We build assembly lines for power-supply makers and keep them running under service contracts. Tall components are still fixed to the boards with silicone by hand, so we need a vision-guided adhesive dispensing machine with its own stretch of belt conveyor.

1. Quantity: 120 machines a year.
2. Boards measure up to 200 x 150 mm and stand up to 30 mm high. One arrives every 5 s, at any angle, within the middle 250 mm of the belt.
3. Boards must not stop. The belt runs at up to 150 mm/s and carries up to 10 kg.
4. Each board takes up to 200 mm of bead, laid at about 100 mm/s and within 0.5 mm of its programmed place.
5. Our neighbouring belts are 390 mm wide, 765 mm above the floor, and run left to right. Allow 10 mm either way for uneven floors.
6. Operators stand at the front and must be able to reach the belt there.
7. Silicone comes in 2.6 litre cartridges. Changing one must not mean opening the machine.
8. The dispensing head must carry a 3 kg payload, for heavier equipment later.
9. Supply: 220 V single phase, 2 kW at most, and air at 0.6 MPa.
10. After a stop, or a loss of power or air, nothing may drop and no adhesive may run out.
11. Everything fits in 2.5 m along the line, 1.7 m across it and 2.1 m of height, and weighs no more than 450 kg.
12. We pay for repairs. Site staff with hand tools must be able to replace wearing parts, from catalogue stock. The dispensing head must go back after cleaning without new teaching.
13. This is a mid-priced machine; cost matters, but downtime costs us more.
14. The maker is a general machine builder with machining, sheet metal and welding, and has suppliers for castings, mouldings, extrusions, coatings and electronics.

**Design reasoning**

**Following a board that doesn't stop**

The belt speed sets the working length. A 200 x 150 mm board has a 250 mm diagonal, and its bead takes 200 / 100 = 2.0 s. With 560 mm of travel along the belt, the whole board stays in reach for (560 - 250) / 150 = 2.1 s, even when it lies diagonally. That leaves too little to lower the needle, or to lift it between separate beads, so every board is worked from its leading end back: the needle can start before the whole board is in reach, and finish after its front has left. The return at 800 mm/s takes about 0.8 s, so with lifting and approach a cycle is about 3.5 s, against the 5 s allowed.

Across the belt I choose 380 mm, which brings the needle within 6 mm of both edges of a 390 mm belt. The vertical stroke is 100 mm, from 4 to 104 mm above the belt, so a 30 mm board passes easily.

The camera stands upstream. A 2/3 inch chip of about 8.4 x 7.1 mm behind a 16 mm lens, some 700 mm above the belt, sees about 43 times its own size: 360 x 305 mm. At the top of a 30 mm component that is still about 290 mm across. The view ends 217 mm before the needle's reach begins, which gives the computer 1.4 s at full belt speed.

I could count the belt's travel on the drive roller, but then any slip becomes a position error. A wheel of 200 mm circumference rides on the belt instead and turns a 2000-pulse encoder, 0.1 mm per pulse. At 150 mm/s each millisecond is worth 0.15 mm, so the camera's trigger pulse latches the count directly.

**Reaching over the belt from behind**

A bridge with a rail on each side of the belt would be stiffer. But it needs a second support in front of the conveyor, just where the operator has to reach in. I therefore put the robot in a cabinet behind the belt and let it reach out.

For the cross axis, a carriage could run along a fixed arm. That moves less mass, but the arm would hang over the belt all the time. I make the whole Y beam a ram with the Z column on its nose. Drawn back, it leaves only the valve at the belt's rear edge. The column's top, at 1514 mm, is higher than the 1400 mm opening, so it has to stay outside; at the rear working end its back is still 84 mm in front of the cabinet. The ram's motor sets the cabinet's depth. At the end of travel it is 16 mm from the flanges of the rear doors, and the cabinet is 800 mm deep.

The price is overhang. I estimate 17.5 kg for beam, column and valve, plus 3 kg of payload. Taking all of it at the needle, 650 mm from the saddle's middle, gives 20.5 x 9.81 x 0.65 = 131 N m. On two 15 mm rails with blocks 76 mm apart, that is about 0.9 kN per block, against a rating of 11.4 kN. The X axis has 20 mm rails 112 mm apart, and sees about 0.7 kN per block against 17.8 kN. I expect the ram to sag about 0.2 mm at full reach, which calibration has to take out.

The deck is a 15 mm steel plate, milled on both faces as the robot's datum. It weighs about 90 kg, and that weight is useful: 285 mm behind the front feet it resists tipping with 250 N m, against 135 N m from the extended ram. Braking the ram at rated thrust adds up to 360 x 1.06 = 380 N m, though, and a stop at peak thrust up to three times that for about 0.02 s. Whether the rest of the cabinet's weight holds that has to be worked out; if not, the feet must be anchored.

**Drives**

X and Y each have a 400 W servo of 1.27 N m on a screw of 20 mm lead. A 10 mm lead would need 4800 rpm for 800 mm/s, and the motors run at 3000. Thrust is 1.27 x 2π x 0.9 / 0.02 = 360 N rated, and three times that at peak. X moves about 26 kg and the payload, and screw and rotor add the equivalent of 13 kg. Rated thrust thus gives about 8.6 m/s², and peak thrust stops the axis in about 12 mm. Urethane buffers end the travel 15 mm past each limit.

Z has a 100 W servo with a brake on a 10 mm lead, for 180 N. Slide, valve and payload weigh 5.6 kg, or 55 N.

Each screw is held by a preloaded angular-contact pair at its motor end, while the far bearing floats. Rails, screws, bearings and couplings are bought.

**Making 120 a year**

The X and Y channels are 6063 extrusions, with little more than the rail seats and ends milled. Milling the X channel from a 180 x 60 mm bar would turn about three quarters of it into chips. Saddles, bearing blocks and plates are milled from 6061, because their bores and seats set the alignment. Each dowelled joint has one hole and one slot, so the spacing of the pins can't jam it.

The cabinet is welded 40 x 40 x 3 mm tube with laser-cut, bent and powder-coated sheet, which needs no press tools of its own. The conveyor's beams and legs are 30 x 60 mm slotted profile, sawn and tapped.

**A valve that stays shut without air**

The stem's cone shuts upward against an acetal seat and draws a little adhesive back from the needle. At 2 MPa the adhesive pushes it open over the ring between the 8 mm head and the 4 mm stem: 38 mm² x 2 = 76 N. The spring, of 2.2 mm wire, gives 120 N when shut, so it holds alone and has 44 N to spare for the friction of the O-rings. The same spring in 2 mm wire, with 79 N, would leave only 3 N. Air at 0.6 MPa on the 22 mm piston gives 198 N, against 132 N of spring when open.

The fluid body and stem are 303 stainless steel, and the air cylinder is anodised 6061. Three PTFE housings carry O-rings round the stem, and a packing nut behind a window tightens them.

The cartridge tank and a 10:1 booster pump stand on a separate cart with castors, so a cartridge is changed outside the cabinet.

**Belt, cables and stops**

The belt slides on a stainless bed between two crowned 56 mm rollers. Its ends are joined by a plastic lacing that a pin closes, as an endless belt would have to be hot-spliced on the frame. A 120 W gear motor at 54 rpm drives it through a 1:1 chain: 54 / 60 x π x 58 = 164 mm/s. Ten kilograms of boards plus the belt's upper run need about 35 N at a friction of 0.3, or 1 N m of the motor's 15. Two brackets tie the conveyor to the cabinet, parallel to X.

Two drag chains of 50 mm bend radius carry motor, encoder and sensor cables and the air tube; 6 mm cables thus bend at eight diameters. The 12 mm adhesive hose hangs in its own loop.

Two stop buttons and switches on the rear doors open a two-channel safety relay. It applies the Z brake and cuts the valve's solenoid at once, and drops two contactors in series 0.1 s later. Without that delay X and Y would coast to their buffers, and Z could sink a few millimetres before its brake grips. With it, the amplifiers first brake X and Y, which at peak thrust takes X 0.8 / (1080 / 42) = 0.03 s, and hold Z until its brake grips, within 0.05 s.

**Assembly and service**

The frame gets its floor, electrical backplate, deck and lower panels first. X goes on the deck, Y on a cross plate on the X saddle, and Z on the Y nose, each built on the bench. The upper shell is then lowered over the robot, and hood, monitor, conveyor and cart follow. Side hatches and rear doors give access for greasing, and the X motor comes out through its own hatch.

**Check against the brief**

1. Volume: the processes suit 120 a year.
2. Boards and rate: met by calculation, with 290 mm seen across at component height and a cycle of about 3.5 s for one unbroken bead. That leaves 1.5 s for lifting between separate beads.
3. Belt: met, 164 mm/s against 150, and 1 N m needed of the motor's 15.
4. Bead: length and motion are met, as each point of a board stays in reach for 560 / 150 = 3.7 s, against 2.0 s of bead. Flow is to be tested with the real silicone. Accuracy is to be tested, and the wheel is the weak spot: 0.02 mm of wear on its 31.8 mm radius costs 0.6 mm over the 957 mm from camera to farthest needle position. Warming by 10 K swells its 15 mm thick polyurethane tyre by about as much. It needs regular calibration, and a thin tyre on a metal rim, which isn't in the model yet.
5. Belt interface: met, 390 mm wide at 765 mm. The cabinet's feet set the limit: 25 mm up, and 15 mm down before their studs touch the floor sheet.
6. Front access: the reach is met, as the belt begins 35 mm behind the conveyor's front face, but safe access is missed. The front is open, and nothing there guards people from the moving ram. A light curtain must be added before use, as a fence would bar the operators from the belt. Its distance has to be worked out from the measured stopping time, and 1.7 - 1.46 = 0.24 m of depth is left for it; in the relay's 0.1 s alone a hand at 2 m/s covers 0.2 m. The start, reset and stop buttons, now on the cabinet behind the belt, must move outside the curtain. The model that follows has neither the curtain nor the moved buttons, and can't be released without them.
7. Cartridge: met, on the cart.
8. Payload: met, 55 N on Z against 180 N rated, and 0.9 kN on each of the ram's blocks against 11.4 kN.
9. Supply: 220 V and 0.6 MPa are met. Motors, 24 V supply and monitor add up to about 1.2 kW of output ratings, or 1.7 kW drawn at 70% efficiency, within 2 kW.
10. Stops: met by calculation for Z after a stop, as its brake grips within 0.05 s and the amplifier holds it for 0.1 s. Missed for Z when the mains fails: the relay's delay doesn't help then, so Z may sink a few millimetres before its brake grips, and X and Y may coast to their buffers. Whether the amplifiers' stored charge brakes and holds them for long enough is to be tested. If it doesn't, Z must get a counterbalance for its 55 N. The spring keeps a shut valve shut, with 120 - 76 = 44 N to spare at 2 MPa. Whether it also closes an open valve without air, against the friction of the O-rings, is to be tested. To open the valve the air has 198 - 132 = 66 N to spare, less that same friction; a still stiffer spring would take from this, and load the acetal seat harder.
11. Size: met without the light curtain, 2.19 m (2.22 m with the monitor swung out) x 1.46 m x 1.83 m. Mass is estimated at 370 kg, to be weighed.
12. Repair: met for hand tools, missed in part for catalogue stock. Guides, bearings and O-rings are catalogue sizes, but the ball screws have machined ends, and the valve's stem, spring, seat and seal housings are our own parts. We therefore propose to stock our own wearing parts and the finished ball screws as listed spares; whether the buyer accepts that is still to be asked. The belt rollers' bearings are press fits, and a puller for them still has to be added to the parts list. A new belt is closed by the pin of its lacing; how the lacing passes under the measuring wheel is to be tested. The valve's dowels should return the needle within about 0.1 mm, to be tested.
13. Price: not costed. Parts, labour and the downtime of typical repairs must be added up before release.
14. Maker: met for machining, sheet metal, welding and the listed suppliers' work, except that the valve's spring needs a spring maker.

Two more limits come from the short needle. It stops 2.4 mm above a 1.6 mm board that lies flat, and its adapter keeps the needle's axis almost 5 mm from a 30 mm component. Beads closer in or lower down need a longer needle. The hose's life in its free loop is also to be tested.

design.py (build123d, millimetres) builds the pieces and their assembly, and ends with product, the parts list, where each made piece names the folder of its shop programs. Its other words: bodies: what moves as one, the first standing still; joins: how the copies of a body hold; joints: a tree, each at 0 in the pose drawn; after: joints that move first; lifts_off: kept on by its weight, or free to be pulled out; loose: taken away before the rest moves; stops: copies that meet at the end of a range; couples: gears, screws, belts and cables; springs: their two ends; cables: drawn only; order: each copy with the way it comes from, and how far; show: about six seconds of the product at work; yearly: how many are made in a year; spec: the ratings, loads, sizes and flows of such a product; drives: what moves each axis; tools: tool points with their payload; unit: two parts of one bought reducer or screw. Part 1 of 6:

FILE: design.py
"""Vision-guided adhesive dispenser: cabinet with a three-axis cantilever robot, camera hood, belt conveyor and adhesive cart."""

import math
from collections import defaultdict
from types import SimpleNamespace as Sizes

from build123d import *


# ---------------------------------------------------------------- sizes

# Metric screws: pitch, clearance hole, counterbore
PITCH = {3: 0.5, 4: 0.7, 5: 0.8, 6: 1, 8: 1.25, 10: 1.5, 12: 1.75, 16: 2}
CLEAR = {3: 3.4, 4: 4.5, 5: 5.5, 6: 6.6, 8: 9, 10: 11}
SPOT = {3: 6.5, 4: 8, 5: 9.5, 6: 11, 8: 14}
CLINCH = {3: (4.2, 6.4, 1.5), 4: (5.4, 7.9, 2)}  # self-clinching nuts for sheet: hole, body, height
RIVET = {4: (6, 10, 5), 5: (7, 11, 6), 6: (9, 12.5, 7.5)}  # flush rivet nuts for tube: hole, length when set, thread
WELD_NUT = {5: (10, 4), 10: (17, 8)}  # DIN 929: flats, height
DOWEL_D, DOWEL_L = 5, 12  # ISO 2338
DOWEL_SLOT, DOWEL_LEAD_IN = (7, DOWEL_D + 0.02), 0.3  # the piece that is set on two dowels takes the second in a slot
LEAD_IN, PRESS = 0.5, 0.02
G18_D, G18_PITCH = 9.728, 0.907  # ISO 228 G1/8

# Cabinet
WIDTH, ROOF_Z, DECK_Z, SKIRT_Z = 1050, 1475, 900, 150
DEPTH = 800
PANEL_T, SHELL_T, ROOF_R = 1.5, 2, 25
OPENING_X, OPENING_Z, OPENING_R = (-476, 430), 1400, 15
SKIRT_NOTCH = (836, 8)
TUBE, TUBE_WALL, TUBE_R = 40, 3, 3
FRAME_Z, DECK_T = 165, 15
FRAME_W, FRAME_D, FRAME_TOP = WIDTH - 2 * PANEL_T, DEPTH - 2 * PANEL_T, DECK_Z - DECK_T
POST_X, POST_Y = (FRAME_W - TUBE) / 2, (PANEL_T + TUBE / 2, DEPTH - PANEL_T - TUBE / 2)
RAIL_L, SIDE_RAIL_L = FRAME_W - 2 * TUBE, FRAME_D - 2 * TUBE
FRONT_SCREW_X, FRONT_SCREW_Z = (POST_X - 60, POST_X), (790, 870)
SIDE_SCREW_Z, SIDE_SCREW_Y = (230, 510), (-260, 260)
DECK_SCREW_X, FLOOR_SCREW_X = (-380, 380), (-400, 400)
SPARE_HOLES = [(-407 + 56 * k, z) for k in range(5) for z in (761, 781)]
CABLE_SLOT, CABLE_SLOT_AT = (26, 12), (271, 764)
BAR_Z, BAR_T = (745, 805), 6
FOOT_X, FOOT_Y, FOOT_PLATE = 464, (115, DEPTH - 115), (110, 140, 16)
FOOT_INSET = 30  # from the foot plate's inner edge to the stud
X_JUNCTION_AT = (-100, 345)
DECK_HOLE_D, ENTRY_PCD = 90, 64  # two cable ways, each closed by an entry plate with a port for each cable's diameter
LEFT_ENTRY = Sizes(at=(-420, 500), ports={"lower doors": 3, "upper doors": 3, "earth": 4, "stop": 4, "camera": 5, "hood": 4, "trigger": 3})
RIGHT_ENTRY = Sizes(at=(420, 500), ports={"tower": 4, "lamp": 4, "earth": 4, "trunk": 6, "motor": 6, "encoder": 5, "stop": 4, "reset": 3, **{f"button {k}": 3 for k in range(6)}})
SHELL_FOOT, SHELL_SCREW_Y = 32, (200, 460, 720)
SHELL_SCREW_X = WIDTH / 2 - 19
HATCH, HATCH_AT, HATCH_LAP = (400, 360), (520, 1130), 20
HOSE_HOLE_D, SMALL_HOLE_D, HOSE_HOLE_AT = 30, 12, (230, 1340)
HOOD_CABLE_HOLE_AT = (290, 1425)
MOTOR_WAY, MOTOR_HATCH, MOTOR_HATCH_SCREWS = ((13, 169), 992), ((4, 192), (901, 1014)), [(30, 1003), (181, 1003), (181, 925)]
MAIN_SWITCH_AT, AIR_AT, AIR_PITCH, AIR_RISE = (700, 760), (600, 640), 34, 62  # on the left and on the right side panel
SIDE_EARTH_AT, REAR_EARTH_AT = (520, 760), (0, 600)
DOOR_W, DOOR_Z, DOOR_FLANGE, DOOR_GAP = 254, (903, 1397), 20, 3
HINGE_Z, HINGE_HOLES = (990, 1310), (15, 24)
PULL, PULL_AT, PULL_PITCH = (34, 114), (50, 1174), 132
CATCH_X, CATCH_PITCH = 90, 30
DOOR_MAGNET, DOOR_MAGNET_PITCH, DOOR_SWITCH_X = (13, 56, 12), 44, 24
DOOR_SWITCH, DOOR_SWITCH_PITCH, DOOR_SWITCH_GAP = (20, 22, 26), 30, 3
EARTH_AT = (440, 960)
FAN, FAN_CUT, FAN_PITCH, FAN_AT = 150, 124, 136, (620, 340)
STOPS_AT = [(-500, 1355), (477, 1364)]
BUTTON_PITCH, BUTTON_HOLE, LEGEND_D, LEGEND_T = 48, 22.3, 44, 1  # IEC 60947-5-1, 22 mm
BUTTONS = ["Red", "Plain", "Green", "Plain", "Blue", "Plain"]
BUTTONS_AT = [(STOPS_AT[1][0], STOPS_AT[1][1] - BUTTON_PITCH * (k + 1)) for k in range(len(BUTTONS))]
TOWER_AT, TOWER_PCD, TOWER_LEVELS = (485, 62), 54, (57, 157, 192, 357)
LAMP_Y, LAMP_PITCH, LAMP_DROP = 120, 620, 16

# Electrics behind the lower panels, as (x, z) on the backplate
BACKPLATE_Y, BACKPLATE_W, BACKPLATE_Z, BACKPLATE_RAIL_Z = DEPTH / 2 + TUBE / 2, 930, (225, 820), (245, 800)
DRIVES_AT, DRIVE, DRIVE_PITCH = [(-380 + 70 * k, 660) for k in range(3)], (45, 150, 150), 162
SUPPLY_AT, SUPPLY, SUPPLY_PITCH = (-80, 660), (97, 159, 30), 172
COMPUTER_AT, COMPUTER, COMPUTER_PITCH = (300, 660), (230, 170, 80), (246, 120)
FILTER_AT, FILTER, FILTER_PITCH = (-400, 330), (50, 75, 32), 88
DIN_AT, DIN_L, DIN_PITCH = (-230, 430), 320, 300
DIN_UNITS = {"Breaker": (-340, 36, 82, 70), "Contactor": (-296, 45, 78, 86), "Safety relay": (-208, 22.5, 99, 110), "Terminal row": (-140, 70, 50, 44)}  # x, width, height, depth
CONTACTOR_PITCH = 46  # two, in series
IO_AT, IO_BOARD, IO_STANDOFF = (110, 430), (170, 100, 1.6), 10
IO_POSTS = [(x, z * side) for x, z in ((-80, 45), (0, 35), (80, 45)) for side in (-1, 1)]
IO_TERMINAL_X = (-63, -46, -28, -13, 0, 16, 35, 61, 48)
GLANDS_AT = [(-340 + 60 * k, 600) for k in range(3)]  # in the floor

# Profile rails and ball screws
RAIL_20 = Sizes(size=20, high=17.5, waist=14.6, screw=5, hole=6, head=9.5, sink=8.5, top=30, gap=4.6, block_w=44, block_l=77.5, steel_l=50.5, holes=(36, 32), deep=6, nipple=(8, 12, 24))
RAIL_15 = Sizes(size=15, high=15, waist=11, screw=4, hole=4.5, head=7.5, sink=5.3, top=28, gap=4.3, block_w=34, block_l=61.4, steel_l=39.4, holes=(26, 26), deep=5, nipple=(5, 5.3, 20))
RAIL_PITCH, SHOULDER_H, CAP_T, CAP_SPIGOT, CAP_GAP, TAIL_T, END_GRIP = 60, 3, 6, 2, 0.2, 16, 9
BUMPER, BUFFER = Sizes(name="Bumper", d=10, long=12, screw=4, stud=6), Sizes(name="Buffer", d=20, long=15, screw=6, stud=8)
SERVO_400 = Sizes(side=60, long=92, pilot=50, pcd=70, screw=5, flange=7, shaft=14, shaft_l=30, angles=(45, 135, 225, 315))
SERVO_100 = Sizes(side=40, long=110, pilot=30, pcd=46, screw=4, flange=5, shaft=8, shaft_l=25, angles=(45, 225))
SCREW_20 = Sizes(d=20, lead=20, nut=39, nut_l=47, flange=62, flats=(62, 46), pcd=50, angles=(30, 150, 210, 330), screw=5, journal_l=40, lock_l=10, end=12, end_l=20,
                 pair=(15, 32, 18), tail=(15, 32, 9), clip=(14.3, 1), cap=52, cap_pcd=42, cap_screw=4, coupling=(32, 36))
SCREW_16 = Sizes(d=16, lead=20, nut=32, nut_l=45, flange=53, flats=(38, 53), pcd=42, angles=(60, 120, 240, 300), screw=4, journal_l=36, lock_l=9, end=10, end_l=15,
                 pair=(12, 28, 16), tail=(10, 26, 8), clip=(9.6, 1), cap=46, cap_pcd=37, cap_screw=4, coupling=(32, 28))
SCREW_12 = Sizes(d=12, lead=10, nut=24, nut_l=40, flange=40, flats=(40, 30), pcd=32, angles=(45, 135, 225, 315), screw=4, journal_l=30, lock_l=6, end=8, end_l=15,
                 pair=(10, 26, 16), tail=(8, 22, 7), clip=(7.6, 0.8), cap=40, cap_pcd=33, cap_screw=3, coupling=(20, 26))
NUT_FLANGE_T, TAIL_SINK, TAIL_FLOAT = 10, 2, 0.4
Z_COLLAR_D, Z_COLLAR_L = 14, 5  # on the 12 mm screw, the abutment of the 7000 pair

# The three axes. Each in its own frame: x along the screw toward the motor, z off the underside of its base.
# The working strokes are 560, 380 and 100. A limit sensor trips 1 beyond each end; the middle sensor is home. From 800 mm/s X stops in 12 and Y in 8,
# and their buffers end the range 15 past the limit; without braking, a pair takes the 13 J of X in 5 of its 7 of free travel. Z meets its bumper 2 past the limit, with 0.3 J left.
X = Sizes(name="X", range=(-45, 547), length=855, width=180, wall_h=60, nose_t=26, motor_block_t=38, cover=(152, 76, 84), cover_lap=14, saddle_l=142, wing=(78, 90, 89), saddle_at=151,
          wall=7, floor=8, seat_h=20, rib_w=28, rail=RAIL_20, rail_y=(-56, 56), rail_span=(21, 783), block_pitch=80, ball=SCREW_20, axis=(0, 38), motor=SERVO_400, motor_at=877, motor_turn=0,
          tail_at=4, fixed_at=784, upright_h=72, upright_w=100, grip=10, end_holes=(50, 62, 8), stop=BUFFER, stops_at=(40, 61), lip=4,
          web=(62, 72), housing=(50, 66, 13), housing_y=27, housing_screw=5, sensors=(56, 86, 748), sensor_side=1)
Y = Sizes(name="Y", range=(-310, 102), length=700, width=124, wall_h=66, nose_t=24, motor_block_t=16, cover=(112, 79, 85), cover_lap=24, saddle_l=140, wing=(58, 75, 98), saddle_at=237,
          wall=4, floor=6, seat_h=22, rib_w=24, rail=RAIL_15, rail_y=(-39, 39), rail_span=(51, 631), block_pitch=76, ball=SCREW_16, axis=(0, 37), motor=SERVO_400, motor_at=716, motor_turn=180,
          tail_at=34, fixed_at=632, upright_h=72, grip=20, end_holes=(45, 33, 11), stop=BUFFER, stops_at=(44, 61),
          web=(64, 76), housing=(50, 42, 9), housing_y=15, housing_screw=5, sensors=(92, 112, 590), sensor_side=-1)
Z = Sizes(name="Z", range=(-93, 13), length=490, width=105, seat_h=12, rib_w=20, rail=RAIL_15, rail_y=(26,), rail_span=(40, 296), block_pitch=65, saddle_at=207, ball=SCREW_12, axis=(-20, 34),
          motor=SERVO_100, motor_at=373, motor_turn=-90, motor_block_t=16, tail_at=84, fixed_at=300, upright_h=56, grip=20, stop=BUMPER,
          web=(58, 68), housing=(40, 44, 14), housing_y=17, housing_screw=4, sensors=(114, 236, 256))
X_AT = (-448, 91, DECK_Z)
X_BOLTS = [(x, y) for x in (30, 280, 530, 780) for y in (-76, 76)]
X_DOWELS = [(x, X.rail_y[0]) for x in (72, 732)]
HEAD_X = X_AT[0] + X.saddle_at
CROSS_X, CROSS_W, CROSS_T = (-75, 120), 186, 14
CROSS_Z = DECK_Z + X.wing[2]
WING_PITCH, X_WING_Y, Y_WING_Y = 100, 84, 68
BEAM_TOP, BEAM_Y = CROSS_Z + CROSS_T + Y.wing[2], X_AT[1] - Y.saddle_at
NOSE_Y = BEAM_Y - Y.nose_t
NOSE_SCREWS, NOSE_DOWELS = [(y, z) for y in (-42, 42) for z in (25, 65)], [(-42, 45), (42, 45)]
Z_FOOT, Z_NUT_AT, Z_CABLE_HOLE = 1020, 225, (453, 6, 46)
SLIDE_X, SLIDE_W, SLIDE_RISER = (15, 275), 95, (140, 9)
Z_COVER, Z_COVER_Z, Z_COVER_R, Z_COVER_T = (108, 82), (1110, 1514), 15, 1.5
Z_COVER_SCREWS, HOSE_CLIP_AT = (130, 440), (-205, 1345)
HOLDER_Z, HOLDER_W, HOLDER_T, HOLDER_BED = (917, 1095), 50, 12, 2
HOLDER_SCREWS = [(x, z) for x in (-12, 12) for z in (1058, 1082)]
HOLDER_DOWELS = [(0, z) for z in (1046, 1088)]
SOLENOID_AT, SOLENOID_HOLES = (10, -95), [(-9, -8), (-9, 8)]
JUNCTION_AT, JUNCTION_PITCH = (-39, 45), 60

# Drag chains: section, bend radius, and where the fixed end, the loop and the moving end lie
CHAIN_W, CHAIN_H, CHAIN_BAND, CHAIN_PITCH, CHAIN_END, CHAIN_HOLES, CHAIN_BOLTS = 74, 20, 6, 25, 24, 40, 50
CHAIN_PLAY, PAN_DEEP, PAN_LIP, PAN_GROMMET_X = 2, 40, 17, 250  # the X chain lies in a pan that hangs in the deck
TROUGH_W = CHAIN_W + 2 * (CHAIN_PLAY + SHELL_T)
X_CHAIN = Sizes(r=50, heel=125, fixed=420, moving=50, loop=HEAD_X + 25, lane=257, z=DECK_Z - PAN_DEEP + SHELL_T, range=X.range)
Y_CHAIN = Sizes(r=50, heel=125, fixed=200, moving=180, loop=-55, lane=HEAD_X + 117, z=1028, range=Y.range)
RISER_X, RISER_L, RISER_SCREW_X, X_TROUGH, Y_TROUGH = (78, 120, 146), 170, 99, (-362, 285), (-155, 176)
PAN_SCREWS = [(x, side * (TROUGH_W / 2 + 10)) for x in (X_TROUGH[0] + 30, X_TROUGH[1] - 30) for side in (-1, 1)]
CHAIN_ARM_SCREWS = (-15, 15)

# Dispensing valve, from the underside of its fluid body
VALVE_Z, VALVE_SIDE, FLUID_H, CYLINDER_H, VALVE_STROKE = 915, 34, 49, 76, 1.5
VALVE_Y = NOSE_Y - Z.web[1] - HOLDER_T + HOLDER_BED - VALVE_SIDE / 2
TIE_PITCH, INLET_Z, PORT_Z, VALVE_SCREWS = 24, 20, (99, 113), [(-9, 76), (9, 76)]
STEM_D, SEAT_Z, SEAT_D, SEAT_T, PACKING_Z, PACKING_D, SEAL_T = 4, 8, 14, 4, 26, 10, 4
SEAT_BORE, STEM_HEAD, STEM_THREAD, DRIVER_SLOT = 6, 8, 3, 1.5
ROD_BORE_Z, SPRING = (68, 82), Sizes(wire=2.2, outer=20, coils=5, free=35)  # 120 N when shut, 132 N when open
NUT_HEAD_D, NUT_HEAD_Z, TOMMY_D, TOMMY_HOLES, WINDOW = 15, (55, 60), 2.5, 8, (18, 8, 13)
PISTON_D, PISTON_Z, ROD_D, TAIL_ROD_D, PILOT_D = 22, (102.5, 109.5), 11, 8, 18
VALVE_TOP, TOP_CAP_T, NOZZLE_L, ADAPTER_L, NEEDLE_L = FLUID_H + CYLINDER_H, 4, 20, 13, 23

# Camera hood
HOOD_X, HOOD_Y, HOOD_Z, HOOD_WINDOW = (-890, -526.5), (-520, -220), 1435, (290, 260)
ARM, ARM_X, ARM_Y = 30, -544, (-515, 190)
ARM_Z, CAMERA_AT = HOOD_Z + PANEL_T, (-723, -370)
LID_Z = ARM_Z + ARM
HOOD_POSTS, DIFFUSER, LENS_HOLE = (308, 278), (322, 292, 5), 44
ARM_SCREW_Y = (-490, -370, -250)
LED_BAR, LED_BAR_Y, LED_BAR_PITCH, LED_PLUG_X = (270, 20, 1.6), (-105, -45, 45, 105), 256, 117
CAMERA_BOX = (100, 140, 113)
CAMERA_Z, CAMERA_SIDE, CAMERA_L, LENS_L = 1502, 29, 42, 40
GUSSET, GUSSET_T = (64, 92), 3
HOOD_PLATE_T, HOOD_PLATE_SCREWS = 4, [(y, z) for y in (25, 165) for z in (1362, 1415)]

# Monitor and keyboard
MONITOR, MONITOR_AT = (502, 295, 42), (806, 1160)
WALL_PLATE, KNUCKLE, KNUCKLE_Z, MONITOR_ARM_X, MONITOR_ARM_Z = (6, 40, 108), (22, 40, 60), 827, 1050, 820  # the knuckle's pivot from the plate, its width and its height
CHEEK_T, WASHER_T, HUB_TAIL, PIVOT_D = 6, 2, 14, 10.2
MONITOR_POST, VESA = (100, 24, 4), 100  # VESA MIS-D 100
BUNDLE_D, BUNDLE_X, BUNDLE_OUT = 16, 720, 17  # a clip under the arm takes the pull of its four cables
KEY_TRAY_X, KEY_TRAY_Y, KEY_TRAY_T, KEY_TRAY_LIP, KEY_TRAY_SCREWS = (592, 1062), (-165, 31), 3, 22, (630, 830, 1030)

# Conveyor: 30 series profile with 8 mm slots
CELL, SLOT_MOUTH, SLOT_LIP, SLOT_W, SLOT_DEEP, CORE_D = 30, 8.2, 2.1, 16.5, 9, 6.8
BELT_Z, BELT_T, BELT_W, BELT_Y, BEAM_GAP = 765, 2, 390, -370, 400
BEAM_X, BEAM_Z, BEAM_HOLE_X = (-1047, 823), BELT_Z - CELL, 720
SIDE_Y = (BELT_Y - (BEAM_GAP + CELL) / 2, BELT_Y + (BEAM_GAP + CELL) / 2)
LEG_X, LEG_Z, LEG_PLATE_T, BRACE_Z = (-915, 725), (97, BELT_Z - 2 * CELL), 12, (172, 625)
CORNER, CORNER_W, CORNER_T, CORNER_HOLE = 34, 28, 4, 21
ROLLER_D, ROLLER_WALL, ROLLER_L, HUB_L, SHAFT_D, BEARING_6002 = 56, 2, 392, 16, 18, (15, 32, 9)
DRIVE_SHAFT_D, DRIVE_SHOULDER_L = 30, 2  # the hubs are welded to the full bar, which steps down to SHAFT_D at each bearing
CROWN, CROWN_L = 0.4, ROLLER_L / 4  # the rollers' ends fall by this, and so steer the belt to the middle
NIP_GAP, NIP_SCREW_AT = 4, 21  # EN 619
DRIVE_X, TAIL_X, AXLE_END_D, TENSION_SLOT = -1075, 785, 10, 58
BEDS_X, BED_L, BED_FLANGE, BED_PITCH = (-592, 302), 893, 26, 780
SIDE_PLATE_T, SIDE_PLATE_SCREW_X, END_PLATE_T = 12, (-1025, -975), 5
GUARD_X, GUARD_Z, GUARD_DEEP, GUARD_R = (-1125, -930), (600, BELT_Z), 50, 22
GUARD_SCREW_X, COVER_PLAY = (-1060, -995), 0.5
LINK_PITCH, LINKS, TEETH, ROLLER_06B = 9.525, 36, 15, 6.35  # ISO 606 06B-1
CHAIN_CENTRES, CHAIN_LEAN, SPROCKET_OUT = (LINKS - TEETH) / 2 * LINK_PITCH, 4, 23
TAKE_UP = (-5, 2)  # the gear motor slides down to take up 3% of wear, and up to let the chain be closed
GEAR_SHAFT_AT = (DRIVE_X + CHAIN_CENTRES * math.sin(math.radians(CHAIN_LEAN)), BEAM_Z - CHAIN_CENTRES * math.cos(math.radians(CHAIN_LEAN)))
GEAR_MOTOR = Sizes(side=90, gear_l=65, motor_l=150, offset=18, pcd=104, shaft=15, shaft_l=45)  # 90 mm frame
KEY_W, KEY_L, KEY_DEEP = 5, 18, 3  # DIN 6885 A
BOX, BOX_LID, BOX_Y, BOX_Z = (128, 80, 145), 22, -570, 492
TIE_X, TIE_W, TIE_T, TIE_PITCH_X = (-470, 470), 40, 3, 18
WHEEL_D, WHEEL_X, WHEEL_PIVOT_X, WHEEL_ARM_SCREWS = 200 / math.pi, -849, -956, (32, 48)
WORK_AT, WORK = [(-840, -340), (-550, -370), (-448, -470)], (150, 80, 1.6)

# Adhesive cart
CART_X, CART_Y, CART_Z, CART_T, CART_LIP = (-952, -566), (310, 650), 87, 4, 22
CASTOR_INSET, TANK_AT, TANK_D, TANK_H, TANK_LID, TANK_PCD = 28, (-866, 465), 150, 335, (168, 32), 110
CASTOR_D, CASTOR_TRAIL = 50, 18
RAM_D, RAM_TOP, PUMP_AT, PUMP_TOP, PUMP_PITCH = 42, 853, (-726, 465), 516, 40
CART_BOX, CART_BOX_X, CART_BOX_Y = (68, 170, 285), -672, 395
CART_POST, CART_POST_X, CART_GUSSET, CART_GUSSET_PITCH = (20, 230, 520), -596, (50, 55), 204
CART_GRIP, CART_GRIP_DROP = (110, 34), 40

# Materials and finishes
ALU, ALU_PROFILE, ALU_SHEET = "aluminium 6061-T6", "aluminium 6063-T6", "aluminium 5052-H32"
STEEL, SHEET, STAINLESS, FREE_STAINLESS = "mild steel S235", "steel DC01", "stainless steel 304", "stainless steel 303"
GREY, BLACK, SLATE, SILVER = "#c6cfc9 paint", "black paint", "#76898b paint", "aluminium"
ANODISED = "#1c1d20 anodised aluminium"

# ---------------------------------------------------------------- features

UP, DOWN, LEFT, RIGHT, FRONT, BACK = Vector(0, 0, 1), Vector(0, 0, -1), Vector(-1, 0, 0), Vector(1, 0, 0), Vector(0, -1, 0), Vector(0, 1, 0)
BASE, CUT = (Align.CENTER, Align.CENTER, Align.MIN), Mode.SUBTRACT
HOLES = []  # the hole table of the piece being built, which its programs are written from
RIVETED = {}  # each tube's rivet nuts: size, places, and the way of their screws


def facing(point, way, across=None):
    """The place at point whose z runs along way."""
    return Location(Plane(origin=point, z_dir=way, x_dir=across or (BACK if abs(Vector(way).X) > 0.9 else RIGHT)))


def ends(size):
    return size if isinstance(size, tuple) else (-size / 2, size / 2)


def middle(size):
    return sum(size) / 2


def extent(size):
    return size[1] - size[0]


def circle(d, angles):
    return [(d / 2 * math.cos(math.radians(a)), d / 2 * math.sin(math.radians(a))) for a in angles]


def corners(a, b):
    return [(u, v) for u in ends(a) for v in ends(b)]


def block(x, y, z, mode=Mode.ADD, r=0, along="z"):
    """A block between (from, to), or centred, in each direction; r rounds its edges along one axis."""
    x, y, z = ends(x), ends(y), ends(z)
    plane, u, v, w = {"x": (Plane.YZ, y, z, x), "y": (Plane.ZX, z, x, y), "z": (Plane.XY, x, y, z)}[along]
    with BuildSketch(plane.offset(min(w))) as plan:
        with Locations((middle(u), middle(v))):
            if r:
                RectangleRounded(abs(extent(u)), abs(extent(v)), r)
            else:
                Rectangle(abs(extent(u)), abs(extent(v)))
    extrude(plan.sketch, abs(extent(w)), dir=plane.z_dir, mode=mode)


def prism(plane, outline, span, mode=Mode.ADD):
    with BuildSketch(plane.offset(ends(span)[0])) as plan:
        Polygon(*outline, align=None)
    extrude(plan.sketch, extent(ends(span)), dir=plane.z_dir, mode=mode)


def rods(d, points, way, length, mode=Mode.ADD):
    with Locations(*[facing(p, way) for p in points]):
        Cylinder(d / 2, length, align=BASE, mode=mode)


def rod(d, z, mode=Mode.ADD):
    rods(d, [(0, 0, z[0])], UP, extent(z), mode)


def hexagon(flats, z, mode=Mode.ADD, at=Location()):
    with BuildSketch(Plane(at).offset(z[0])) as plan:
        RegularPolygon(flats / 2, 6, major_radius=False)
    extrude(plan.sketch, extent(z), mode=mode)


def turned(*outline, mode=Mode.ADD):
    """Revolves an outline of (diameter, z) about z."""
    with BuildSketch(Plane.XZ) as half:
        Polygon(*[(d / 2, z) for d, z in outline], align=None)
    revolve(half.sketch, Axis.Z, mode=mode)


def slots(size, points, way, depth, along):
    """Round-ended slots, (length, width), cut along way."""
    with BuildSketch(*[Plane(facing(p, way, along)) for p in points]) as plan:
        SlotOverall(*size)
    extrude(plan.sketch, depth, dir=way, mode=CUT)


def hole(kind, d, points, way, depth, **more):
    rods(d, points, way, depth, CUT)
    HOLES.extend(dict(kind=kind, d=d, at=Vector(p), way=way, depth=depth, **more) for p in points)


def drilled(d, points, way, depth):
    hole("drill", d, points, way, depth)


def clearance(m, points, way, depth, sunk=0):
    """Clearance holes for M screws, counterbored by sunk."""
    hole("drill", CLEAR[m], points, way, depth)
    if sunk:
        hole("counterbore", SPOT[m], points, way, sunk)


def tapped(m, points, way, depth, through=False, pitch=None):
    """Tapped holes; a blind one is drilled three pitches deeper."""
    pitch = pitch or PITCH[m]
    hole("tap", m, points, way, depth, pitch=pitch, through=through)
    if not through:
        rods(m - pitch, points, way, depth + 3 * pitch, CUT)


def clinched(m, points, way, t):
    """Holes in sheet for self-clinching nuts."""
    drilled(CLINCH[m][0], points, way, t)


def riveted(tube):
    """Holes in a tube's wall for its rivet nuts."""
    for m, points, way in RIVETED[tube]:
        drilled(RIVET[m][0], points, way, TUBE_WALL)


def lead_in(d, points, way, size=LEAD_IN):
    with Locations(*[facing(p, way) for p in points]):
        Cone(d / 2 + size, d / 2, size, align=BASE, mode=CUT)


def eased(d, mouth, point, way):
    """A lead-in of 30 degrees, over which an O-ring goes into a bore."""
    depth = (mouth - d) / 2 / math.tan(math.radians(30))
    with Locations(facing(point, way)):
        Cone(mouth / 2, d / 2, depth, align=BASE, mode=CUT)
    HOLES.append(dict(kind="ease", d=mouth, at=Vector(point), way=way, depth=depth))


def dowelled(points, way, short=1):
    """Blind H7 dowel holes; the reamer stops short of the drill."""
    pilot = DOWEL_L / 2 + 1.5
    hole("ream", DOWEL_D, points, way, pilot - short, lead_in=DOWEL_LEAD_IN, pilot=pilot)
    rods(DOWEL_D - 0.2, points, way, pilot, CUT)
    lead_in(DOWEL_D, points, way, DOWEL_LEAD_IN)


def dowelled_with_slot(points, way, short=1):
    """The first dowel's hole places the piece. The second dowel only keeps it from turning, in a slot that points at the first."""
    first, second = map(Vector, points)
    along, depth = (second - first).normalized(), DOWEL_L / 2 + 0.5
    dowelled([first], way, short)
    slots(DOWEL_SLOT, [second], way, depth, along)
    with BuildSketch(Plane(facing(second, way, along))) as mouth:
        SlotOverall(*(size + 2 * DOWEL_LEAD_IN for size in DOWEL_SLOT))
    extrude(mouth.sketch, DOWEL_LEAD_IN, dir=way, taper=45, mode=CUT)
    HOLES.append(dict(kind="dowel slot", d=DOWEL_SLOT[0], at=second, way=way, depth=depth, along=along))


def seat(d, point, way, depth):
    """A bored H7 seat with its lead-in."""
    hole("bore", d, [point], way, depth, lead_in=LEAD_IN)
    lead_in(d, [point], way)


def folded(plane, line, t, span, radii=None):
    """Sheet that lies to the left of a line in plane, bent at each corner with an inside radius of t, or of radii."""
    line = [Vector(p) for p in line]
    ways = [(b - a).normalized() for a, b in zip(line, line[1:])]
    lefts = [Vector(-w.Y, w.X) for w in ways]
    with BuildSketch(plane.offset(ends(span)[0])) as section:
        with BuildLine():
            for side in (0, t):
                here = line[0] + lefts[0] * side
                for k, r in enumerate(radii or [t] * (len(line) - 2)):
                    turn = ways[k].cross(ways[k + 1]).Z
                    corner = line[k + 1] + (lefts[k] + lefts[k + 1]) * (side / (1 + lefts[k].dot(lefts[k + 1])))
                    back = (r + (t - side if turn > 0 else side)) * abs(turn) / (1 + ways[k].dot(ways[k + 1]))
                    Line(here, corner - ways[k] * back)
                    here = corner + ways[k + 1] * back
                    TangentArc(corner - ways[k] * back, here, tangent=ways[k])
                Line(here, line[-1] + lefts[-1] * side)
            Line(line[0], line[0] + lefts[0] * t)
            Line(line[-1], line[-1] + lefts[-1] * t)
        make_face()
    extrude(section.sketch, extent(ends(span)), dir=plane.z_dir)


def tray(x, y, t, left=0, right=0, front=0, back=0):
    """Sheet on z = 0 with its flanges bent up, to the heights given, and relieved corners."""
    (x0, x1), (y0, y1), ear = ends(x), ends(y), t - 0.3
    fx, fy = (x0 + 2 * t * bool(left), x1 - 2 * t * bool(right)), (y0 + 2 * t * bool(front), y1 - 2 * t * bool(back))
    if left or right:
        folded(Plane.XZ, [(x0, left)] * bool(left) + [(x0, 0), (x1, 0)] + [(x1, right)] * bool(right), t, (-fy[1], -fy[0]))
    if front or back:
        folded(Plane.YZ, [(y0, front)] * bool(front) + [(y0, 0), (y1, 0)] + [(y1, back)] * bool(back), t, fx)
    wide_x, wide_y = (fx[0] - ear * bool(left), fx[1] + ear * bool(right)), (fy[0] - ear * bool(front), fy[1] + ear * bool(back))
    for high, u, v in ((left, (x0, x0 + t), wide_y), (right, (x1 - t, x1), wide_y), (front, wide_x, (y0, y0 + t)), (back, wide_x, (y1 - t, y1))):
        if high:
            block(u, v, (2 * t, high))


def square_tube(side, length):
    """Square hollow section along x."""
    block(length, side, side, r=TUBE_R, along="x")
    block(length, side - 2 * TUBE_WALL, side - 2 * TUBE_WALL, CUT)


# ---------------------------------------------------------------- parts list

PIECES = {}


def listed(**entry):
    """Enters the piece that a make_ function builds in the parts list."""
    def enter(make):
        folder = make.__name__.removeprefix("make_")
        PIECES[folder.replace("_", " ").capitalize()] = entry if "bought" in entry else dict(folder=folder, **entry)
        return make
    return enter


def made(material, finish, **more):
    return listed(material=material, finish=finish, **more)


def bought(what, material, finish, grams, **more):
    return listed(bought=what, material=material, finish=finish, grams=grams, **more)


def thread(male, d, start, way, length, pitch=None):
    return {"male": male, "d": d, "pitch": pitch or PITCH[d], "from": list(Vector(start)), "to": list(Vector(start) + way * length)}


def outside(d, start, way, length, pitch=None):
    return [thread(True, d, start, way, length, pitch)]


def inside(d, points, way, length, pitch=None):
    return [thread(False, d, p, way, length, pitch) for p in points]


# ---------------------------------------------------------------- standard parts

SCREW_KINDS = {"Cap": "ISO4762", "Button": "ISO7380", "Set": "ISO4026", "Hex": "ISO4017"}
HEAD_D = {"Cap": {3: 5.5, 4: 7, 5: 8.5, 6: 10, 8: 13, 10: 16}, "Button": {3: 5.7, 4: 7.6, 5: 9.5, 6: 10.5, 8: 14}}
KEY_AF = {"Cap": {3: 2.5, 4: 3, 5: 4, 6: 5, 8: 6, 10: 8}, "Button": {3: 2, 4: 2.5, 5: 3, 6: 4, 8: 5}, "Set": {5: 2.5, 6: 3}, "Hex": {5: 8}}


def make_screw(kind, m, length):
    tip = min(0.12 * m, 0.6)
    with BuildPart() as screw:
        shank = [(0, -length), (m - 2 * tip, -length), (m, tip - length), (m, 0)]
        if kind == "Cap":
            head, top = HEAD_D[kind][m], m
            turned(*shank, (head, 0), (head, 0.9 * m), (head - 0.2 * m, m), (0, m))
        elif kind == "Button":
            head, top = HEAD_D[kind][m], 0.55 * m
            turned(*shank, (head, 0), (head, 0.15 * top), (0.88 * head, 0.45 * top), (0.7 * head, 0.75 * top), (0.48 * head, top), (0, top))
        elif kind == "Hex":
            flats, top = KEY_AF[kind][m], 0.7 * m
            turned(*shank, (flats, 0), (1.2 * flats, 0.07 * flats), (1.2 * flats, top - 0.07 * flats), (flats, top), (0, top))
            hexagon(flats, (-length, top), Mode.INTERSECT)
        else:
            top = 0
            turned(*shank, (0, 0))
        if kind != "Hex":
            hexagon(KEY_AF[kind][m], (top - (0.55 if kind == "Cap" else 0.38) * m, top), CUT)
    return screw.part


@listed(bought=f"ISO2338 {DOWEL_D}x{DOWEL_L}")
def make_dowel():
    with BuildPart() as pin:
        rod(DOWEL_D, (0, DOWEL_L))
        chamfer(pin.edges().filter_by(GeomType.CIRCLE), LEAD_IN)
    return pin.part


def nut(m, flats, high):
    with BuildPart() as piece:
        hexagon(flats, (0, high))
        turned((m, 0), (flats, 0), (1.2 * flats, 0.07 * flats), (1.2 * flats, high - 0.07 * flats), (flats, high), (m, high), mode=Mode.INTERSECT)
    return piece.part


def clinch_nut(m):
    """Its body stands on z = 0, and its shank is pressed into the sheet below."""
    shank, body, high = CLINCH[m]
    with BuildPart() as piece:
        turned((m, -1.4), (shank, -1.4), (shank, 0), (body, 0), (body, high), (m, high))
    return piece.part


def rivet_nut(m):
    """Flush with z = 0; setting folds its shank into a bulge behind the tube's wall."""
    body, long, threaded = RIVET[m]
    bulge, fold = body + 3, threaded - long
    with BuildPart() as piece:
        turned((m + 0.5, 0), (body, 0), (body, -TUBE_WALL), (bulge, -TUBE_WALL), (bulge, fold), (body, fold), (body, -long), (m, -long), (m, fold), (m + 0.5, fold))
    return piece.part


def as_clinch_nut(m):
    return bought(f"self-clinching nut M{m}, hardened steel, for sheet from 1.4", "steel", "zinc steel", round(m / 6, 1), threads=inside(m, [(0, 0, -1.4)], UP, 1.4 + CLINCH[m][2]))


def as_rivet_nut(m):
    return bought(f"rivet nut M{m}, steel, knurled, flush head, grip to 3", "mild steel", "zinc steel", round(m / 3, 1), threads=inside(m, [(0, 0, -RIVET[m][1])], UP, RIVET[m][2]), set=True)


def as_weld_nut(m, finish):
    return bought(f"hexagon weld nut DIN 929 M{m}", "mild steel", finish, round(m ** 3 / 90, 1), threads=inside(m, [(0, 0, 0)], UP, WELD_NUT[m][1]))


@as_clinch_nut(3)
def make_clinch_nut_m3():
    return clinch_nut(3)


@as_clinch_nut(4)
def make_clinch_nut_m4():
    return clinch_nut(4)


@as_rivet_nut(4)
def make_rivet_nut_m4():
    return rivet_nut(4)


@as_rivet_nut(5)
def make_rivet_nut_m5():
    return rivet_nut(5)


@as_rivet_nut(6)
def make_rivet_nut_m6():
    return rivet_nut(6)


@as_weld_nut(5, GREY)
def make_weld_nut_m5():
    return nut(5, *WELD_NUT[5])


@as_weld_nut(10, SLATE)
def make_weld_nut_m10():
    return nut(10, *WELD_NUT[10])


@bought("self-locking nut DIN 985 M4", "steel", "zinc steel", 1, threads=inside(4, [(0, 0, 0)], UP, 5))
def make_locking_nut():
    return nut(4, 7, 5)


def ring_split(size):
    """The diameter at which a ball bearing's inner ring ends."""
    return round(size[0] + 0.32 * (size[1] - size[0]), 1)


def inner_ring(size):
    with BuildPart() as ring:
        rod(ring_split(size), (0, size[2]))
        rod(size[0], (0, size[2]), CUT)
    return ring.part


def outer_ring(size):
    bore, d, wide = size
    race = d - 0.3 * (d - bore)
    with BuildPart() as ring:
        turned((d, 0), (d, wide), (race, wide), (race, wide - 0.3), (ring_split(size) + 0.1, wide - 0.3), (ring_split(size) + 0.1, 0.3), (race, 0.3), (race, 0))
    return ring.part


@listed(bought="BEARING 6002")
def make_6002_inner_ring():
    return inner_ring(BEARING_6002)


@listed(bought="BEARING 6002")
def make_6002_outer_ring():
    return outer_ring(BEARING_6002)


@listed(bought="BEARING 6000")
def make_6000_inner_ring():
    return inner_ring(SCREW_16.tail)


@listed(bought="BEARING 6000")
def make_6000_outer_ring():
    return outer_ring(SCREW_16.tail)


@listed(bought="BEARING 608")
def make_608_inner_ring():
    return inner_ring(SCREW_12.tail)


@listed(bought="BEARING 608")
def make_608_outer_ring():
    return outer_ring(SCREW_12.tail)


def o_ring(bore, cord):
    with BuildPart() as ring:
        Torus((bore + cord) / 2, cord / 2)
    return ring.part


def standoff(m, flats, high):
    with BuildPart() as post:
        hexagon(flats, (0, high))
        rod(m, (0, high), CUT)
    return post.part


def grommet(hole_d, bore, panel):
    lip = hole_d + (2.4 if hole_d > SMALL_HOLE_D else 1.6)
    with BuildPart() as ring:
        turned((bore, -2), (lip, -2), (lip, 0), (hole_d, 0), (hole_d, panel), (hole_d + 5, panel), (hole_d + 5, panel + 2), (bore, panel + 2))
    return ring.part


@bought("rubber grommet for a 12 mm hole, bore 7", "rubber", "black rubber", 0.8)
def make_small_grommet():
    return grommet(SMALL_HOLE_D, 7, SHELL_T)


@bought("rubber grommet for a 30 mm hole, bore 24", "rubber", "black rubber", 3)
def make_grommet():
    return grommet(HOSE_HOLE_D, 24, SHELL_T)


def oval_bush(size, panel):
    """Lines a slot through panel, under z = 0."""
    with BuildPart() as bush:
        for grow, z in ((0, (-panel, 0)), (3, (0, 1.5))):
            with BuildSketch(Plane.XY.offset(z[0])):
                SlotOverall(size[0] + grow, size[1] + grow)
                SlotOverall(size[0] - 4, size[1] - 4, mode=CUT)
            extrude(amount=extent(z))
    return bush.part


# ---------------------------------------------------------------- the three axes

def rail_holes(u):
    count = int((extent(u.rail_span) - 12) // RAIL_PITCH) + 1
    return [middle(u.rail_span) + RAIL_PITCH * (k - (count - 1) / 2) for k in range(count)]


def block_centres(u):
    return [(x, y) for x in ends(u.block_pitch) for y in u.rail_y]


def block_holes(u):
    return [(x + a, y + b) for x, y in block_centres(u) for a, b in corners(*u.rail.holes)]


def fixed_t(u):
    return CAP_SPIGOT + u.ball.pair[2] + 4


def about_axis(u, x, d, angles):
    return [(x, u.axis[0] + y, u.axis[1] + z) for y, z in circle(d, angles)]


def cap_holes(u, x):
    return about_axis(u, x, u.ball.cap_pcd, (45, 135, 225, 315))


def housing_holes(u):
    return [(x, u.axis[0] + y) for x in (8 - u.housing[0] / 2, 2) for y in (-u.housing_y, u.housing_y)]


def footing(u, tail=False):
    """How an upright block stands on its base: its span across, its screws' size and places, and its dowels' places."""
    if u is Z:
        return ((-48, 8), 5, (-42, 2), (-32, -8)) if tail else ((-52, 44), 5, (-45, 36), (8, 24))
    y = u.rail_y[1]
    inner, outer = ends(2 * (y - 6)), ends(2 * (y + 6))
    return ends(2 * y + u.rib_w), 6, *((outer, inner) if u is X else (inner, outer))


def uprights(u):
    """Where the upright blocks stand: (x of the near face, thickness, whether it is the tail block)."""
    return [(u.tail_at, TAIL_T, True), (u.fixed_at, fixed_t(u), False)] + [(u.motor_at - u.motor_block_t, u.motor_block_t, False)] * (u is Z)


def stops_at(u, x, tail):
    """Where the bumpers stand on an upright block's face at x."""
    if u is Z:
        return [(x, -5 if tail else 22, 49)]
    return [(x, y, u.stops_at[1]) for y in ends(2 * u.stops_at[0])]


def end_fixings(u, x):
    """The screws' and the dowels' places in an end of the channel."""
    screws, dowels, z = u.end_holes
    return [(x, y, z) for y in ends(2 * screws)], [(x, y, z) for y in ends(2 * dowels)]


def cover_holes(u):
    return [(x, y) for x in (-7, u.length + 8) for y in ends(u.cover[0] - 10)]


def sensor_holes(u):
    return [(x, u.sensor_side * u.width / 2, u.seat_h + 17) for x in u.sensors]


def rail_seat(u):
    """The face that rails and upright blocks stand on: a datum shoulder outside each rail, and the holes."""
    through = u is Z
    for y in u.rail_y:
        block(u.rail_span, (y + math.copysign(u.rail.size / 2, y), y + math.copysign(u.rib_w / 2, y)), (u.seat_h, u.seat_h + SHOULDER_H))
    tapped(u.rail.screw, [(x, y, u.seat_h) for x in rail_holes(u) for y in u.rail_y], DOWN, u.seat_h if through else 13, through)
    for x, t, tail in uprights(u):
        _, m, screws, dowels = footing(u, tail)
        tapped(m, [(x + t / 2, y, u.seat_h) for y in screws], DOWN, 12, through)
        dowelled([(x + t / 2, y, u.seat_h) for y in dowels], DOWN, 1 if through else 0.1)


def channel_outline(u, stock=0):
    """The extruded section: floor, two ribs for the rails with stock to mill off, and walls with two shallow grooves."""
    w, rib, top = u.width / 2, u.rail_y[1], u.seat_h + stock
    grooves = [p for z in (6, 36) for p in ((w, z), (w - 1.5, z + 1), (w - 1.5, z + 3), (w, z + 4))] if u is X else []
    half = [(w, 0), *grooves, (w, u.wall_h), (w - u.wall, u.wall_h), (w - u.wall, u.floor), (rib + u.rib_w / 2, u.floor), (rib + u.rib_w / 2, top), (rib - u.rib_w / 2, top), (rib - u.rib_w / 2, u.floor)]
    return half + [(-y, z) for y, z in reversed(half)]


def channel(u):
    with BuildPart() as base:
        prism(Plane.YZ, channel_outline(u), (0, u.length))
        rail_seat(u)
        for x, way in ((0, RIGHT), (u.length, LEFT)):
            screws, dowels = end_fixings(u, x)
            tapped(6, screws, way, 13)
            dowelled(dowels, way, 0.1)
        tapped(8, sensor_holes(u), FRONT * u.sensor_side, u.wall, True, pitch=1)
        if u is X:
            clearance(6, [(x, y, u.floor) for x, y in X_BOLTS], DOWN, u.floor)
            dowelled_with_slot([(x, y, 0) for x, y in X_DOWELS], UP, 0.1)
        else:
            on_top = lambda points: [(y - BEAM_Y, x, 0) for x, y in points]
            tapped(4, on_top((x, chain_end(Y_CHAIN, True)) for x in CHAIN_ARM_SCREWS), UP, u.floor, True)
            tapped(3, on_top((SOLENOID_AT[0] + x, SOLENOID_AT[1] + y) for x, y in SOLENOID_HOLES), UP, u.floor, True)
            tapped(4, on_top((JUNCTION_AT[0], JUNCTION_AT[1] + y) for y in ends(JUNCTION_PITCH)), UP, 10)
    return base.part


@made(ALU_PROFILE, SILVER)
def make_x_channel():
    return channel(X)


@made(ALU_PROFILE, ANODISED)
def make_y_channel():
    return channel(Y)


def cover_outline(u):
    w, low, top = u.cover[0] / 2, u.cover[1], u.cover[2]
    half = [(w - 13, top - 3.5), (w - 10, low), (w, low), (w, top - 1), (w - 1, top)]
    return half + [(-y, z) for y, z in reversed(half)]


def cover_span(u):
    return -u.cover_lap, u.length + u.motor_block_t


def axis_cover(u):
    with BuildPart() as cover:
        prism(Plane.YZ, cover_outline(u), cover_span(u))
        clearance(4, [(x, y, u.cover[2]) for x, y in cover_holes(u)], DOWN, u.cover[2] - u.cover[1])
    return cover.part


@made(ALU_PROFILE, SILVER)
def make_x_cover():
    return axis_cover(X)


@made(ALU_PROFILE, ANODISED)
def make_y_cover():
    return axis_cover(Y)


def end_block(u, t, way):
    """The blank that closes a channel's end at x = 0 and stands out along way, with its screws, dowels and the cover's threads."""
    block((0, way.X * t), u.width, (0, u.cover[1]))
    clearance(6, end_fixings(u, way.X * t)[0], -way, t, t - END_GRIP)
    dowelled_with_slot(end_fixings(u, 0)[1], way)
    tapped(4, [(x - u.length * (way.X > 0), y, u.cover[1]) for x, y in cover_holes(u) if x * way.X > 0], DOWN, 12)


def motor_holes(u, x):
    return about_axis(u, x, u.motor.pcd, [a + u.motor_turn for a in u.motor.angles])


def motor_face(u, x, t):
    """Pilot bore and threads of the servo's flange."""
    seat(u.motor.pilot, (x, *u.axis), LEFT, t)
    tapped(u.motor.screw, motor_holes(u, x), LEFT, t, True)


@made(ALU, ANODISED)
def make_x_end_block():
    with BuildPart() as end:
        end_block(X, X.nose_t, LEFT)
    return end.part


@made(ALU, ANODISED)
def make_y_nose():
    with BuildPart() as nose:
        end_block(Y, Y.nose_t, LEFT)
        tapped(6, [(-Y.nose_t, y, z) for y, z in NOSE_SCREWS], RIGHT, 13)
        dowelled([(-Y.nose_t, y, z) for y, z in NOSE_DOWELS], RIGHT)
    return nose.part


@made(ALU, ANODISED)
def make_x_motor_block():
    wall, room = X.motor_at - X.length, X.motor.side / 2 + 1
    with BuildPart() as end:
        end_block(X, X.motor_block_t, RIGHT)
        for side in (-1, 1):  # cheeks beside the cover
            block((0, X.motor_block_t), (side * (X.cover[0] / 2 + 1), side * X.width / 2), (X.cover[1], X.cover[2]))
        block((wall, X.motor_block_t), 2 * room, (X.axis[1] - room, X.axis[1] + room), CUT, r=6.5, along="x")
        motor_face(X, wall, wall)
    return end.part


@made(ALU, ANODISED)
def make_y_motor_block():
    with BuildPart() as end:
        end_block(Y, Y.motor_block_t, RIGHT)
        motor_face(Y, Y.motor_block_t, Y.motor_block_t)
    return end.part


def upright(u, t, tail=False):
    """The blank of a block that stands across the base from x = 0 to t, screwed and dowelled; in a channel its tongue hangs between the ribs."""
    span, m, screws, dowels = footing(u, tail)
    foot = u.seat_h + u.grip if u is X else u.upright_h
    block((0, t), span, (u.seat_h, foot))
    if u is X:  # the grease nipples pass over its feet
        block((0, t), u.upright_w, (foot, u.upright_h))
    if u is not Z:
        block((0, t), 2 * u.rail_y[1] - u.rib_w - 4, (u.floor + 2, u.seat_h))
    clearance(m, [(t / 2, y, foot) for y in screws], DOWN, foot - u.seat_h, foot - u.seat_h - u.grip)
    dowelled_with_slot([(t / 2, y, u.seat_h) for y in dowels], UP)


def tail_block(u):
    with BuildPart() as support:
        upright(u, TAIL_T, True)
        seat(u.ball.tail[1], (TAIL_T, *u.axis), LEFT, TAIL_SINK + u.ball.tail[2] + TAIL_FLOAT)  # the outer ring floats
        hole("mill", u.ball.tail[1] - 4, [(TAIL_T, *u.axis)], LEFT, TAIL_T)
        tapped(u.stop.screw, stops_at(u, TAIL_T, True), LEFT, u.stop.stud + 2)
    return support.part


def bearing_block(u):
    _, d, wide = u.ball.pair
    with BuildPart() as support:
        upright(u, fixed_t(u))
        seat(d, (0, *u.axis), RIGHT, CAP_SPIGOT + wide)
        hole("mill", d - 5, [(0, *u.axis)], RIGHT, fixed_t(u))
        tapped(u.ball.cap_screw, cap_holes(u, 0), RIGHT, 8)
        tapped(u.stop.screw, stops_at(u, 0, False), RIGHT, u.stop.stud + 2)
    return support.part


def bearing_cap(u):
    """Its spigot clamps the outer rings of the fixed pair; its flange stays clear of the block."""
    d, cap = u.ball.pair[1], u.ball.cap
    with BuildPart() as lid:
        turned((d - 5, -CAP_T), (cap - 1, -CAP_T), (cap, 0.5 - CAP_T), (cap, -CAP_GAP), (d - 0.06, -CAP_GAP), (d - 0.06, CAP_SPIGOT - 0.3), (d - 0.66, CAP_SPIGOT), (d - 5, CAP_SPIGOT))
        clearance(u.ball.cap_screw, [(x, y, -CAP_GAP) for x, y in circle(u.ball.cap_pcd, (45, 135, 225, 315))], DOWN, CAP_T - CAP_GAP)
    return lid.part


def spacer_l(u):
    return u.ball.journal_l - u.ball.pair[2] - u.ball.lock_l - 1


def spacer(u):
    bore, d, long = u.ball.pair[0] + 0.1, math.floor(ring_split(u.ball.pair)), spacer_l(u)
    with BuildPart() as sleeve:
        turned((bore, 0), (d, 0), (d, long - 0.3), (d - 0.6, long), (bore, long))
    return sleeve.part


def nut_housing(u):
    long, wide, low = u.housing
    with BuildPart() as housing:
        block(long, (u.axis[0] - wide / 2, u.axis[0] + wide / 2), (low, u.web[0]))
        seat(u.ball.nut, (long / 2, *u.axis), LEFT, long)
        tapped(u.ball.screw, about_axis(u, long / 2, u.ball.pcd, u.ball.angles), LEFT, 8)
        tapped(u.housing_screw, [(x, y, u.web[0]) for x, y in housing_holes(u)], DOWN, 9)
    return housing.part


def block_screw_l(u):
    return 25 if u is Z else 20


def block_grip(u):
    return block_screw_l(u) - u.rail.deep + 1


def carried(u, blocks_at=0, nut_at=0):
    """The counterbored holes by which a saddle is screwed to its guide blocks and nut housing."""
    top, deep = u.web[1], u.web[1] - u.seat_h - u.rail.top
    clearance(u.rail.screw, [(blocks_at + x, y, top) for x, y in block_holes(u)], DOWN, deep, deep - block_grip(u))
    clearance(u.housing_screw, [(nut_at + x, y, top) for x, y in housing_holes(u)], DOWN, extent(u.web), u.housing_screw + 0.5)


def saddle(u):
    """Its two wings reach out past the cover."""
    inner, outer, top = u.wing
    low, body, channel_y = u.seat_h + u.rail.top, u.rail_y[1] + u.rail.block_w / 2 + 1, u.housing[1] / 2 + 1
    half = [(channel_y, u.web[0]), (channel_y, low), (body, low), (body, u.wall_h + 1), (outer, u.wall_h + 1), (outer, top), (inner, top), (inner, u.web[1])]
    with BuildPart() as piece:
        prism(Plane.YZ, half + [(-y, z) for y, z in reversed(half)], u.saddle_l)
        carried(u)
        wing_y = X_WING_Y if u is X else Y_WING_Y
        screws, dowels = [(x, y, top) for x, y in corners(WING_PITCH, 2 * wing_y)], [(0, y, top) for y in (-wing_y, wing_y)]
        if u is X:
            block(u.saddle_l, (1 - body - u.lip, 1 - body), (low - u.lip, u.wall_h + 1))  # datum lip: it lies against the front guide blocks, and so holds Y square
            tapped(6, screws, DOWN, 12)
            dowelled(dowels, DOWN)
        else:
            clearance(6, screws, DOWN, top - u.wall_h - 1)
            dowelled_with_slot(dowels, DOWN)
    return piece.part


def rail_section(rail, play):
    w, n, h = rail.size / 2 + play, rail.waist / 2 + play, rail.high
    half = [(w, -play), (w, h * 0.45), (n, h * 0.58), (n, h * 0.68), (w, h * 0.8), (w, h * 0.95 + play), (w - h * 0.05, h + play)]
    return half + [(-y, z) for y, z in reversed(half)]

def profile_rail(u):
    with BuildPart() as rail:
        prism(Plane.YZ, rail_section(u.rail, 0), u.rail_span)
        with Locations(*[(x, 0, u.rail.high) for x in rail_holes(u)]):
            CounterBoreHole(u.rail.hole / 2, u.rail.head / 2, u.rail.sink)
    return rail.part


def guide_threads(rail):
    return inside(rail.screw, [(x, y, rail.top) for x, y in corners(*rail.holes)], DOWN, rail.deep)


def guide_block(rail):
    with BuildPart() as carriage:
        block(rail.steel_l, rail.block_w, (rail.gap, rail.top))
        block(rail.block_l, rail.block_w - 1, (rail.gap, rail.top - 1))  # end caps and wipers
        d, out, z = rail.nipple
        rods(d, [(rail.block_l / 2, 0, z)], RIGHT, out / 2)  # grease nipple
        rods(0.75 * d, [(rail.block_l / 2, 0, z)], RIGHT, out)
        prism(Plane.YZ, rail_section(rail, 0.05), rail.block_l, CUT)
        rods(rail.screw, [(x, y, rail.top) for x, y in corners(*rail.holes)], DOWN, rail.deep, CUT)
    return carriage.part


def thread_l(u):
    return u.fixed_at + CAP_SPIGOT - u.tail_at - TAIL_T + TAIL_SINK


def screw_threads(u):
    b = u.ball
    return outside(b.pair[0], (0, 0, b.journal_l), DOWN, b.lock_l + 2, 1)


def ball_screw(u):
    """Along z, from the shoulder at the fixed bearings; the ball thread is drawn at its major diameter."""
    b, far = u.ball, -thread_l(u)
    groove, top = far - b.tail[2], b.journal_l + b.end_l
    with BuildPart() as screw:
        turned((0, groove - 3.5), (b.tail[0] - 1, groove - 3.5), (b.tail[0], groove - 3), (b.tail[0], groove - b.clip[1] - 0.1), (b.clip[0], groove - b.clip[1] - 0.1), (b.clip[0], groove), (b.tail[0], groove),
               (b.tail[0], far), (b.d - 1.6, far), (b.d, far + 0.8), (b.d, -0.5), (b.d - 1, 0), (b.pair[0], 0), (b.pair[0], b.journal_l), (b.end, b.journal_l), (b.end, top - 0.5), (b.end - 1, top), (0, top))
        if u is Z:
            rod(Z_COLLAR_D, (-Z_COLLAR_L, 0))
    return screw.part


def ball_nut(u):
    """Along z; its flange seats on z = 0."""
    b = u.ball
    with BuildPart() as piece:
        rod(b.flange, (0, NUT_FLANGE_T))
        block(*b.flats, (0, NUT_FLANGE_T), Mode.INTERSECT)
        rod(b.nut, (NUT_FLANGE_T - b.nut_l, 0))
        chamfer(piece.edges().filter_by(GeomType.CIRCLE).sort_by(Axis.Z)[0], 0.8)
        rod(b.d + 0.1, (NUT_FLANGE_T - b.nut_l, NUT_FLANGE_T), CUT)
        rods(CLEAR[b.screw], [(x, y, 0) for x, y in circle(b.pcd, b.angles)], UP, NUT_FLANGE_T, CUT)
    return piece.part


def lock_nut(u):
    bore = u.ball.pair[0]
    with BuildPart() as piece:
        turned((bore, 0), (bore + 5, 0), (bore + 5, 1), (bore + 10, 1), (bore + 10, u.ball.lock_l), (bore, u.ball.lock_l))
        block(bore + 7, bore + 7, (0, u.ball.lock_l), Mode.INTERSECT)
    return piece.part


def circlip(u):
    groove, t = u.ball.clip
    with BuildPart() as clip:
        rod(u.ball.tail[0] + 3.4, (0, t))
        rod(groove, (0, t), CUT)
        block(1.5, (0, groove), (0, t), CUT)
    return clip.part


def coupling(u):
    """Two clamp hubs and a disc pack; the ball screw goes in from -z."""
    d, long = u.ball.coupling
    with BuildPart() as piece:
        turned((u.ball.end, -long / 2), (d, -long / 2), (d, -2), (d - 4, -2), (d - 4, 2), (d, 2), (d, long / 2), (u.motor.shaft, long / 2), (u.motor.shaft, 0), (u.ball.end, 0))
        for side in (-1, 1):
            block((0, d), 1, (side * 3, side * long / 2), CUT)
            rods(0.18 * d, [(0.36 * d, 3.5, side * (long / 4 + 1.5))], BACK, d / 2, CUT)
    return piece.part


def servo_plugs(m):
    """Where the power and the encoder lead leave a servo, toward +y."""
    return [(0, m.side / 2 + 9, z) for z in (m.long - 46, m.long - 13)]


def servo(m):
    """Its flange lies on z = 0, and the shaft points to -z."""
    holes = [(x, y, 0) for x, y in circle(m.pcd, m.angles)]
    with BuildPart() as motor:
        block(m.side, m.side, (0, m.long - 26), r=m.side / 9)
        block(m.side - 2, m.side - 2, (m.long - 26, m.long), r=m.side / 9)  # encoder cover
        rods(SPOT[m.screw] + 2, [(x, y, m.flange) for x, y in circle(m.pcd + 1.5, (45, 135, 225, 315))], UP, m.long, CUT)
        rod(m.pilot - 0.04, (-2.5, 0))
        for _, y, z in servo_plugs(m):
            block(16, (m.side / 2 - 1, y), (z - 9, z + 9), r=2, along="y")
        rod(m.shaft + 0.1, (-2.5, 30), CUT)
        rods(CLEAR[m.screw], holes, UP, m.flange, CUT)
    return motor.part


def servo_shaft(m):
    with BuildPart() as shaft:
        turned((0, -m.shaft_l), (m.shaft - 1, -m.shaft_l), (m.shaft, 0.5 - m.shaft_l), (m.shaft, 29.9), (0, 29.9))
    return shaft.part


SERVO_400_NAME = "AC servo motor 400 W, 220 V, 2.8 A, 3000 rpm, 1.27 N m, 60 flange, 17-bit encoder"
SERVO_100_NAME = "AC servo motor 100 W, 220 V, 1.1 A, 3000 rpm, 0.32 N m, 40 flange, 17-bit encoder, 24 V brake that grips within 0.05 s"


@bought(SERVO_400_NAME, "aluminium", BLACK, 1130)
def make_servo_motor():
    return servo(SERVO_400)


@bought(SERVO_400_NAME, "steel", "bright steel", 70)
def make_servo_shaft():
    return servo_shaft(SERVO_400)


@bought(SERVO_100_NAME, "aluminium", BLACK, 680)
def make_brake_servo_motor():
    return servo(SERVO_100)


@bought(SERVO_100_NAME, "steel", "bright steel", 21)
def make_brake_servo_shaft():
    return servo_shaft(SERVO_100)


def bumper(b):
    with BuildPart() as piece:
        turned((0, -b.stud), (b.screw, -b.stud), (b.screw, 0), (b.d, 0), (b.d, b.long - 2), (b.d - 3, b.long), (0, b.long))
    return piece.part


@bought("urethane bumper 10 x 12 with an M4 stud", "TPU", "black rubber", 3, threads=outside(BUMPER.screw, (0, 0, 0), DOWN, BUMPER.stud))
def make_bumper():
    return bumper(BUMPER)


@bought("urethane bumper 20 x 15, 90 Shore A, with an M6 stud", "TPU", "black rubber", 11, threads=outside(BUFFER.screw, (0, 0, 0), DOWN, BUFFER.stud))
def make_buffer():
    return bumper(BUFFER)
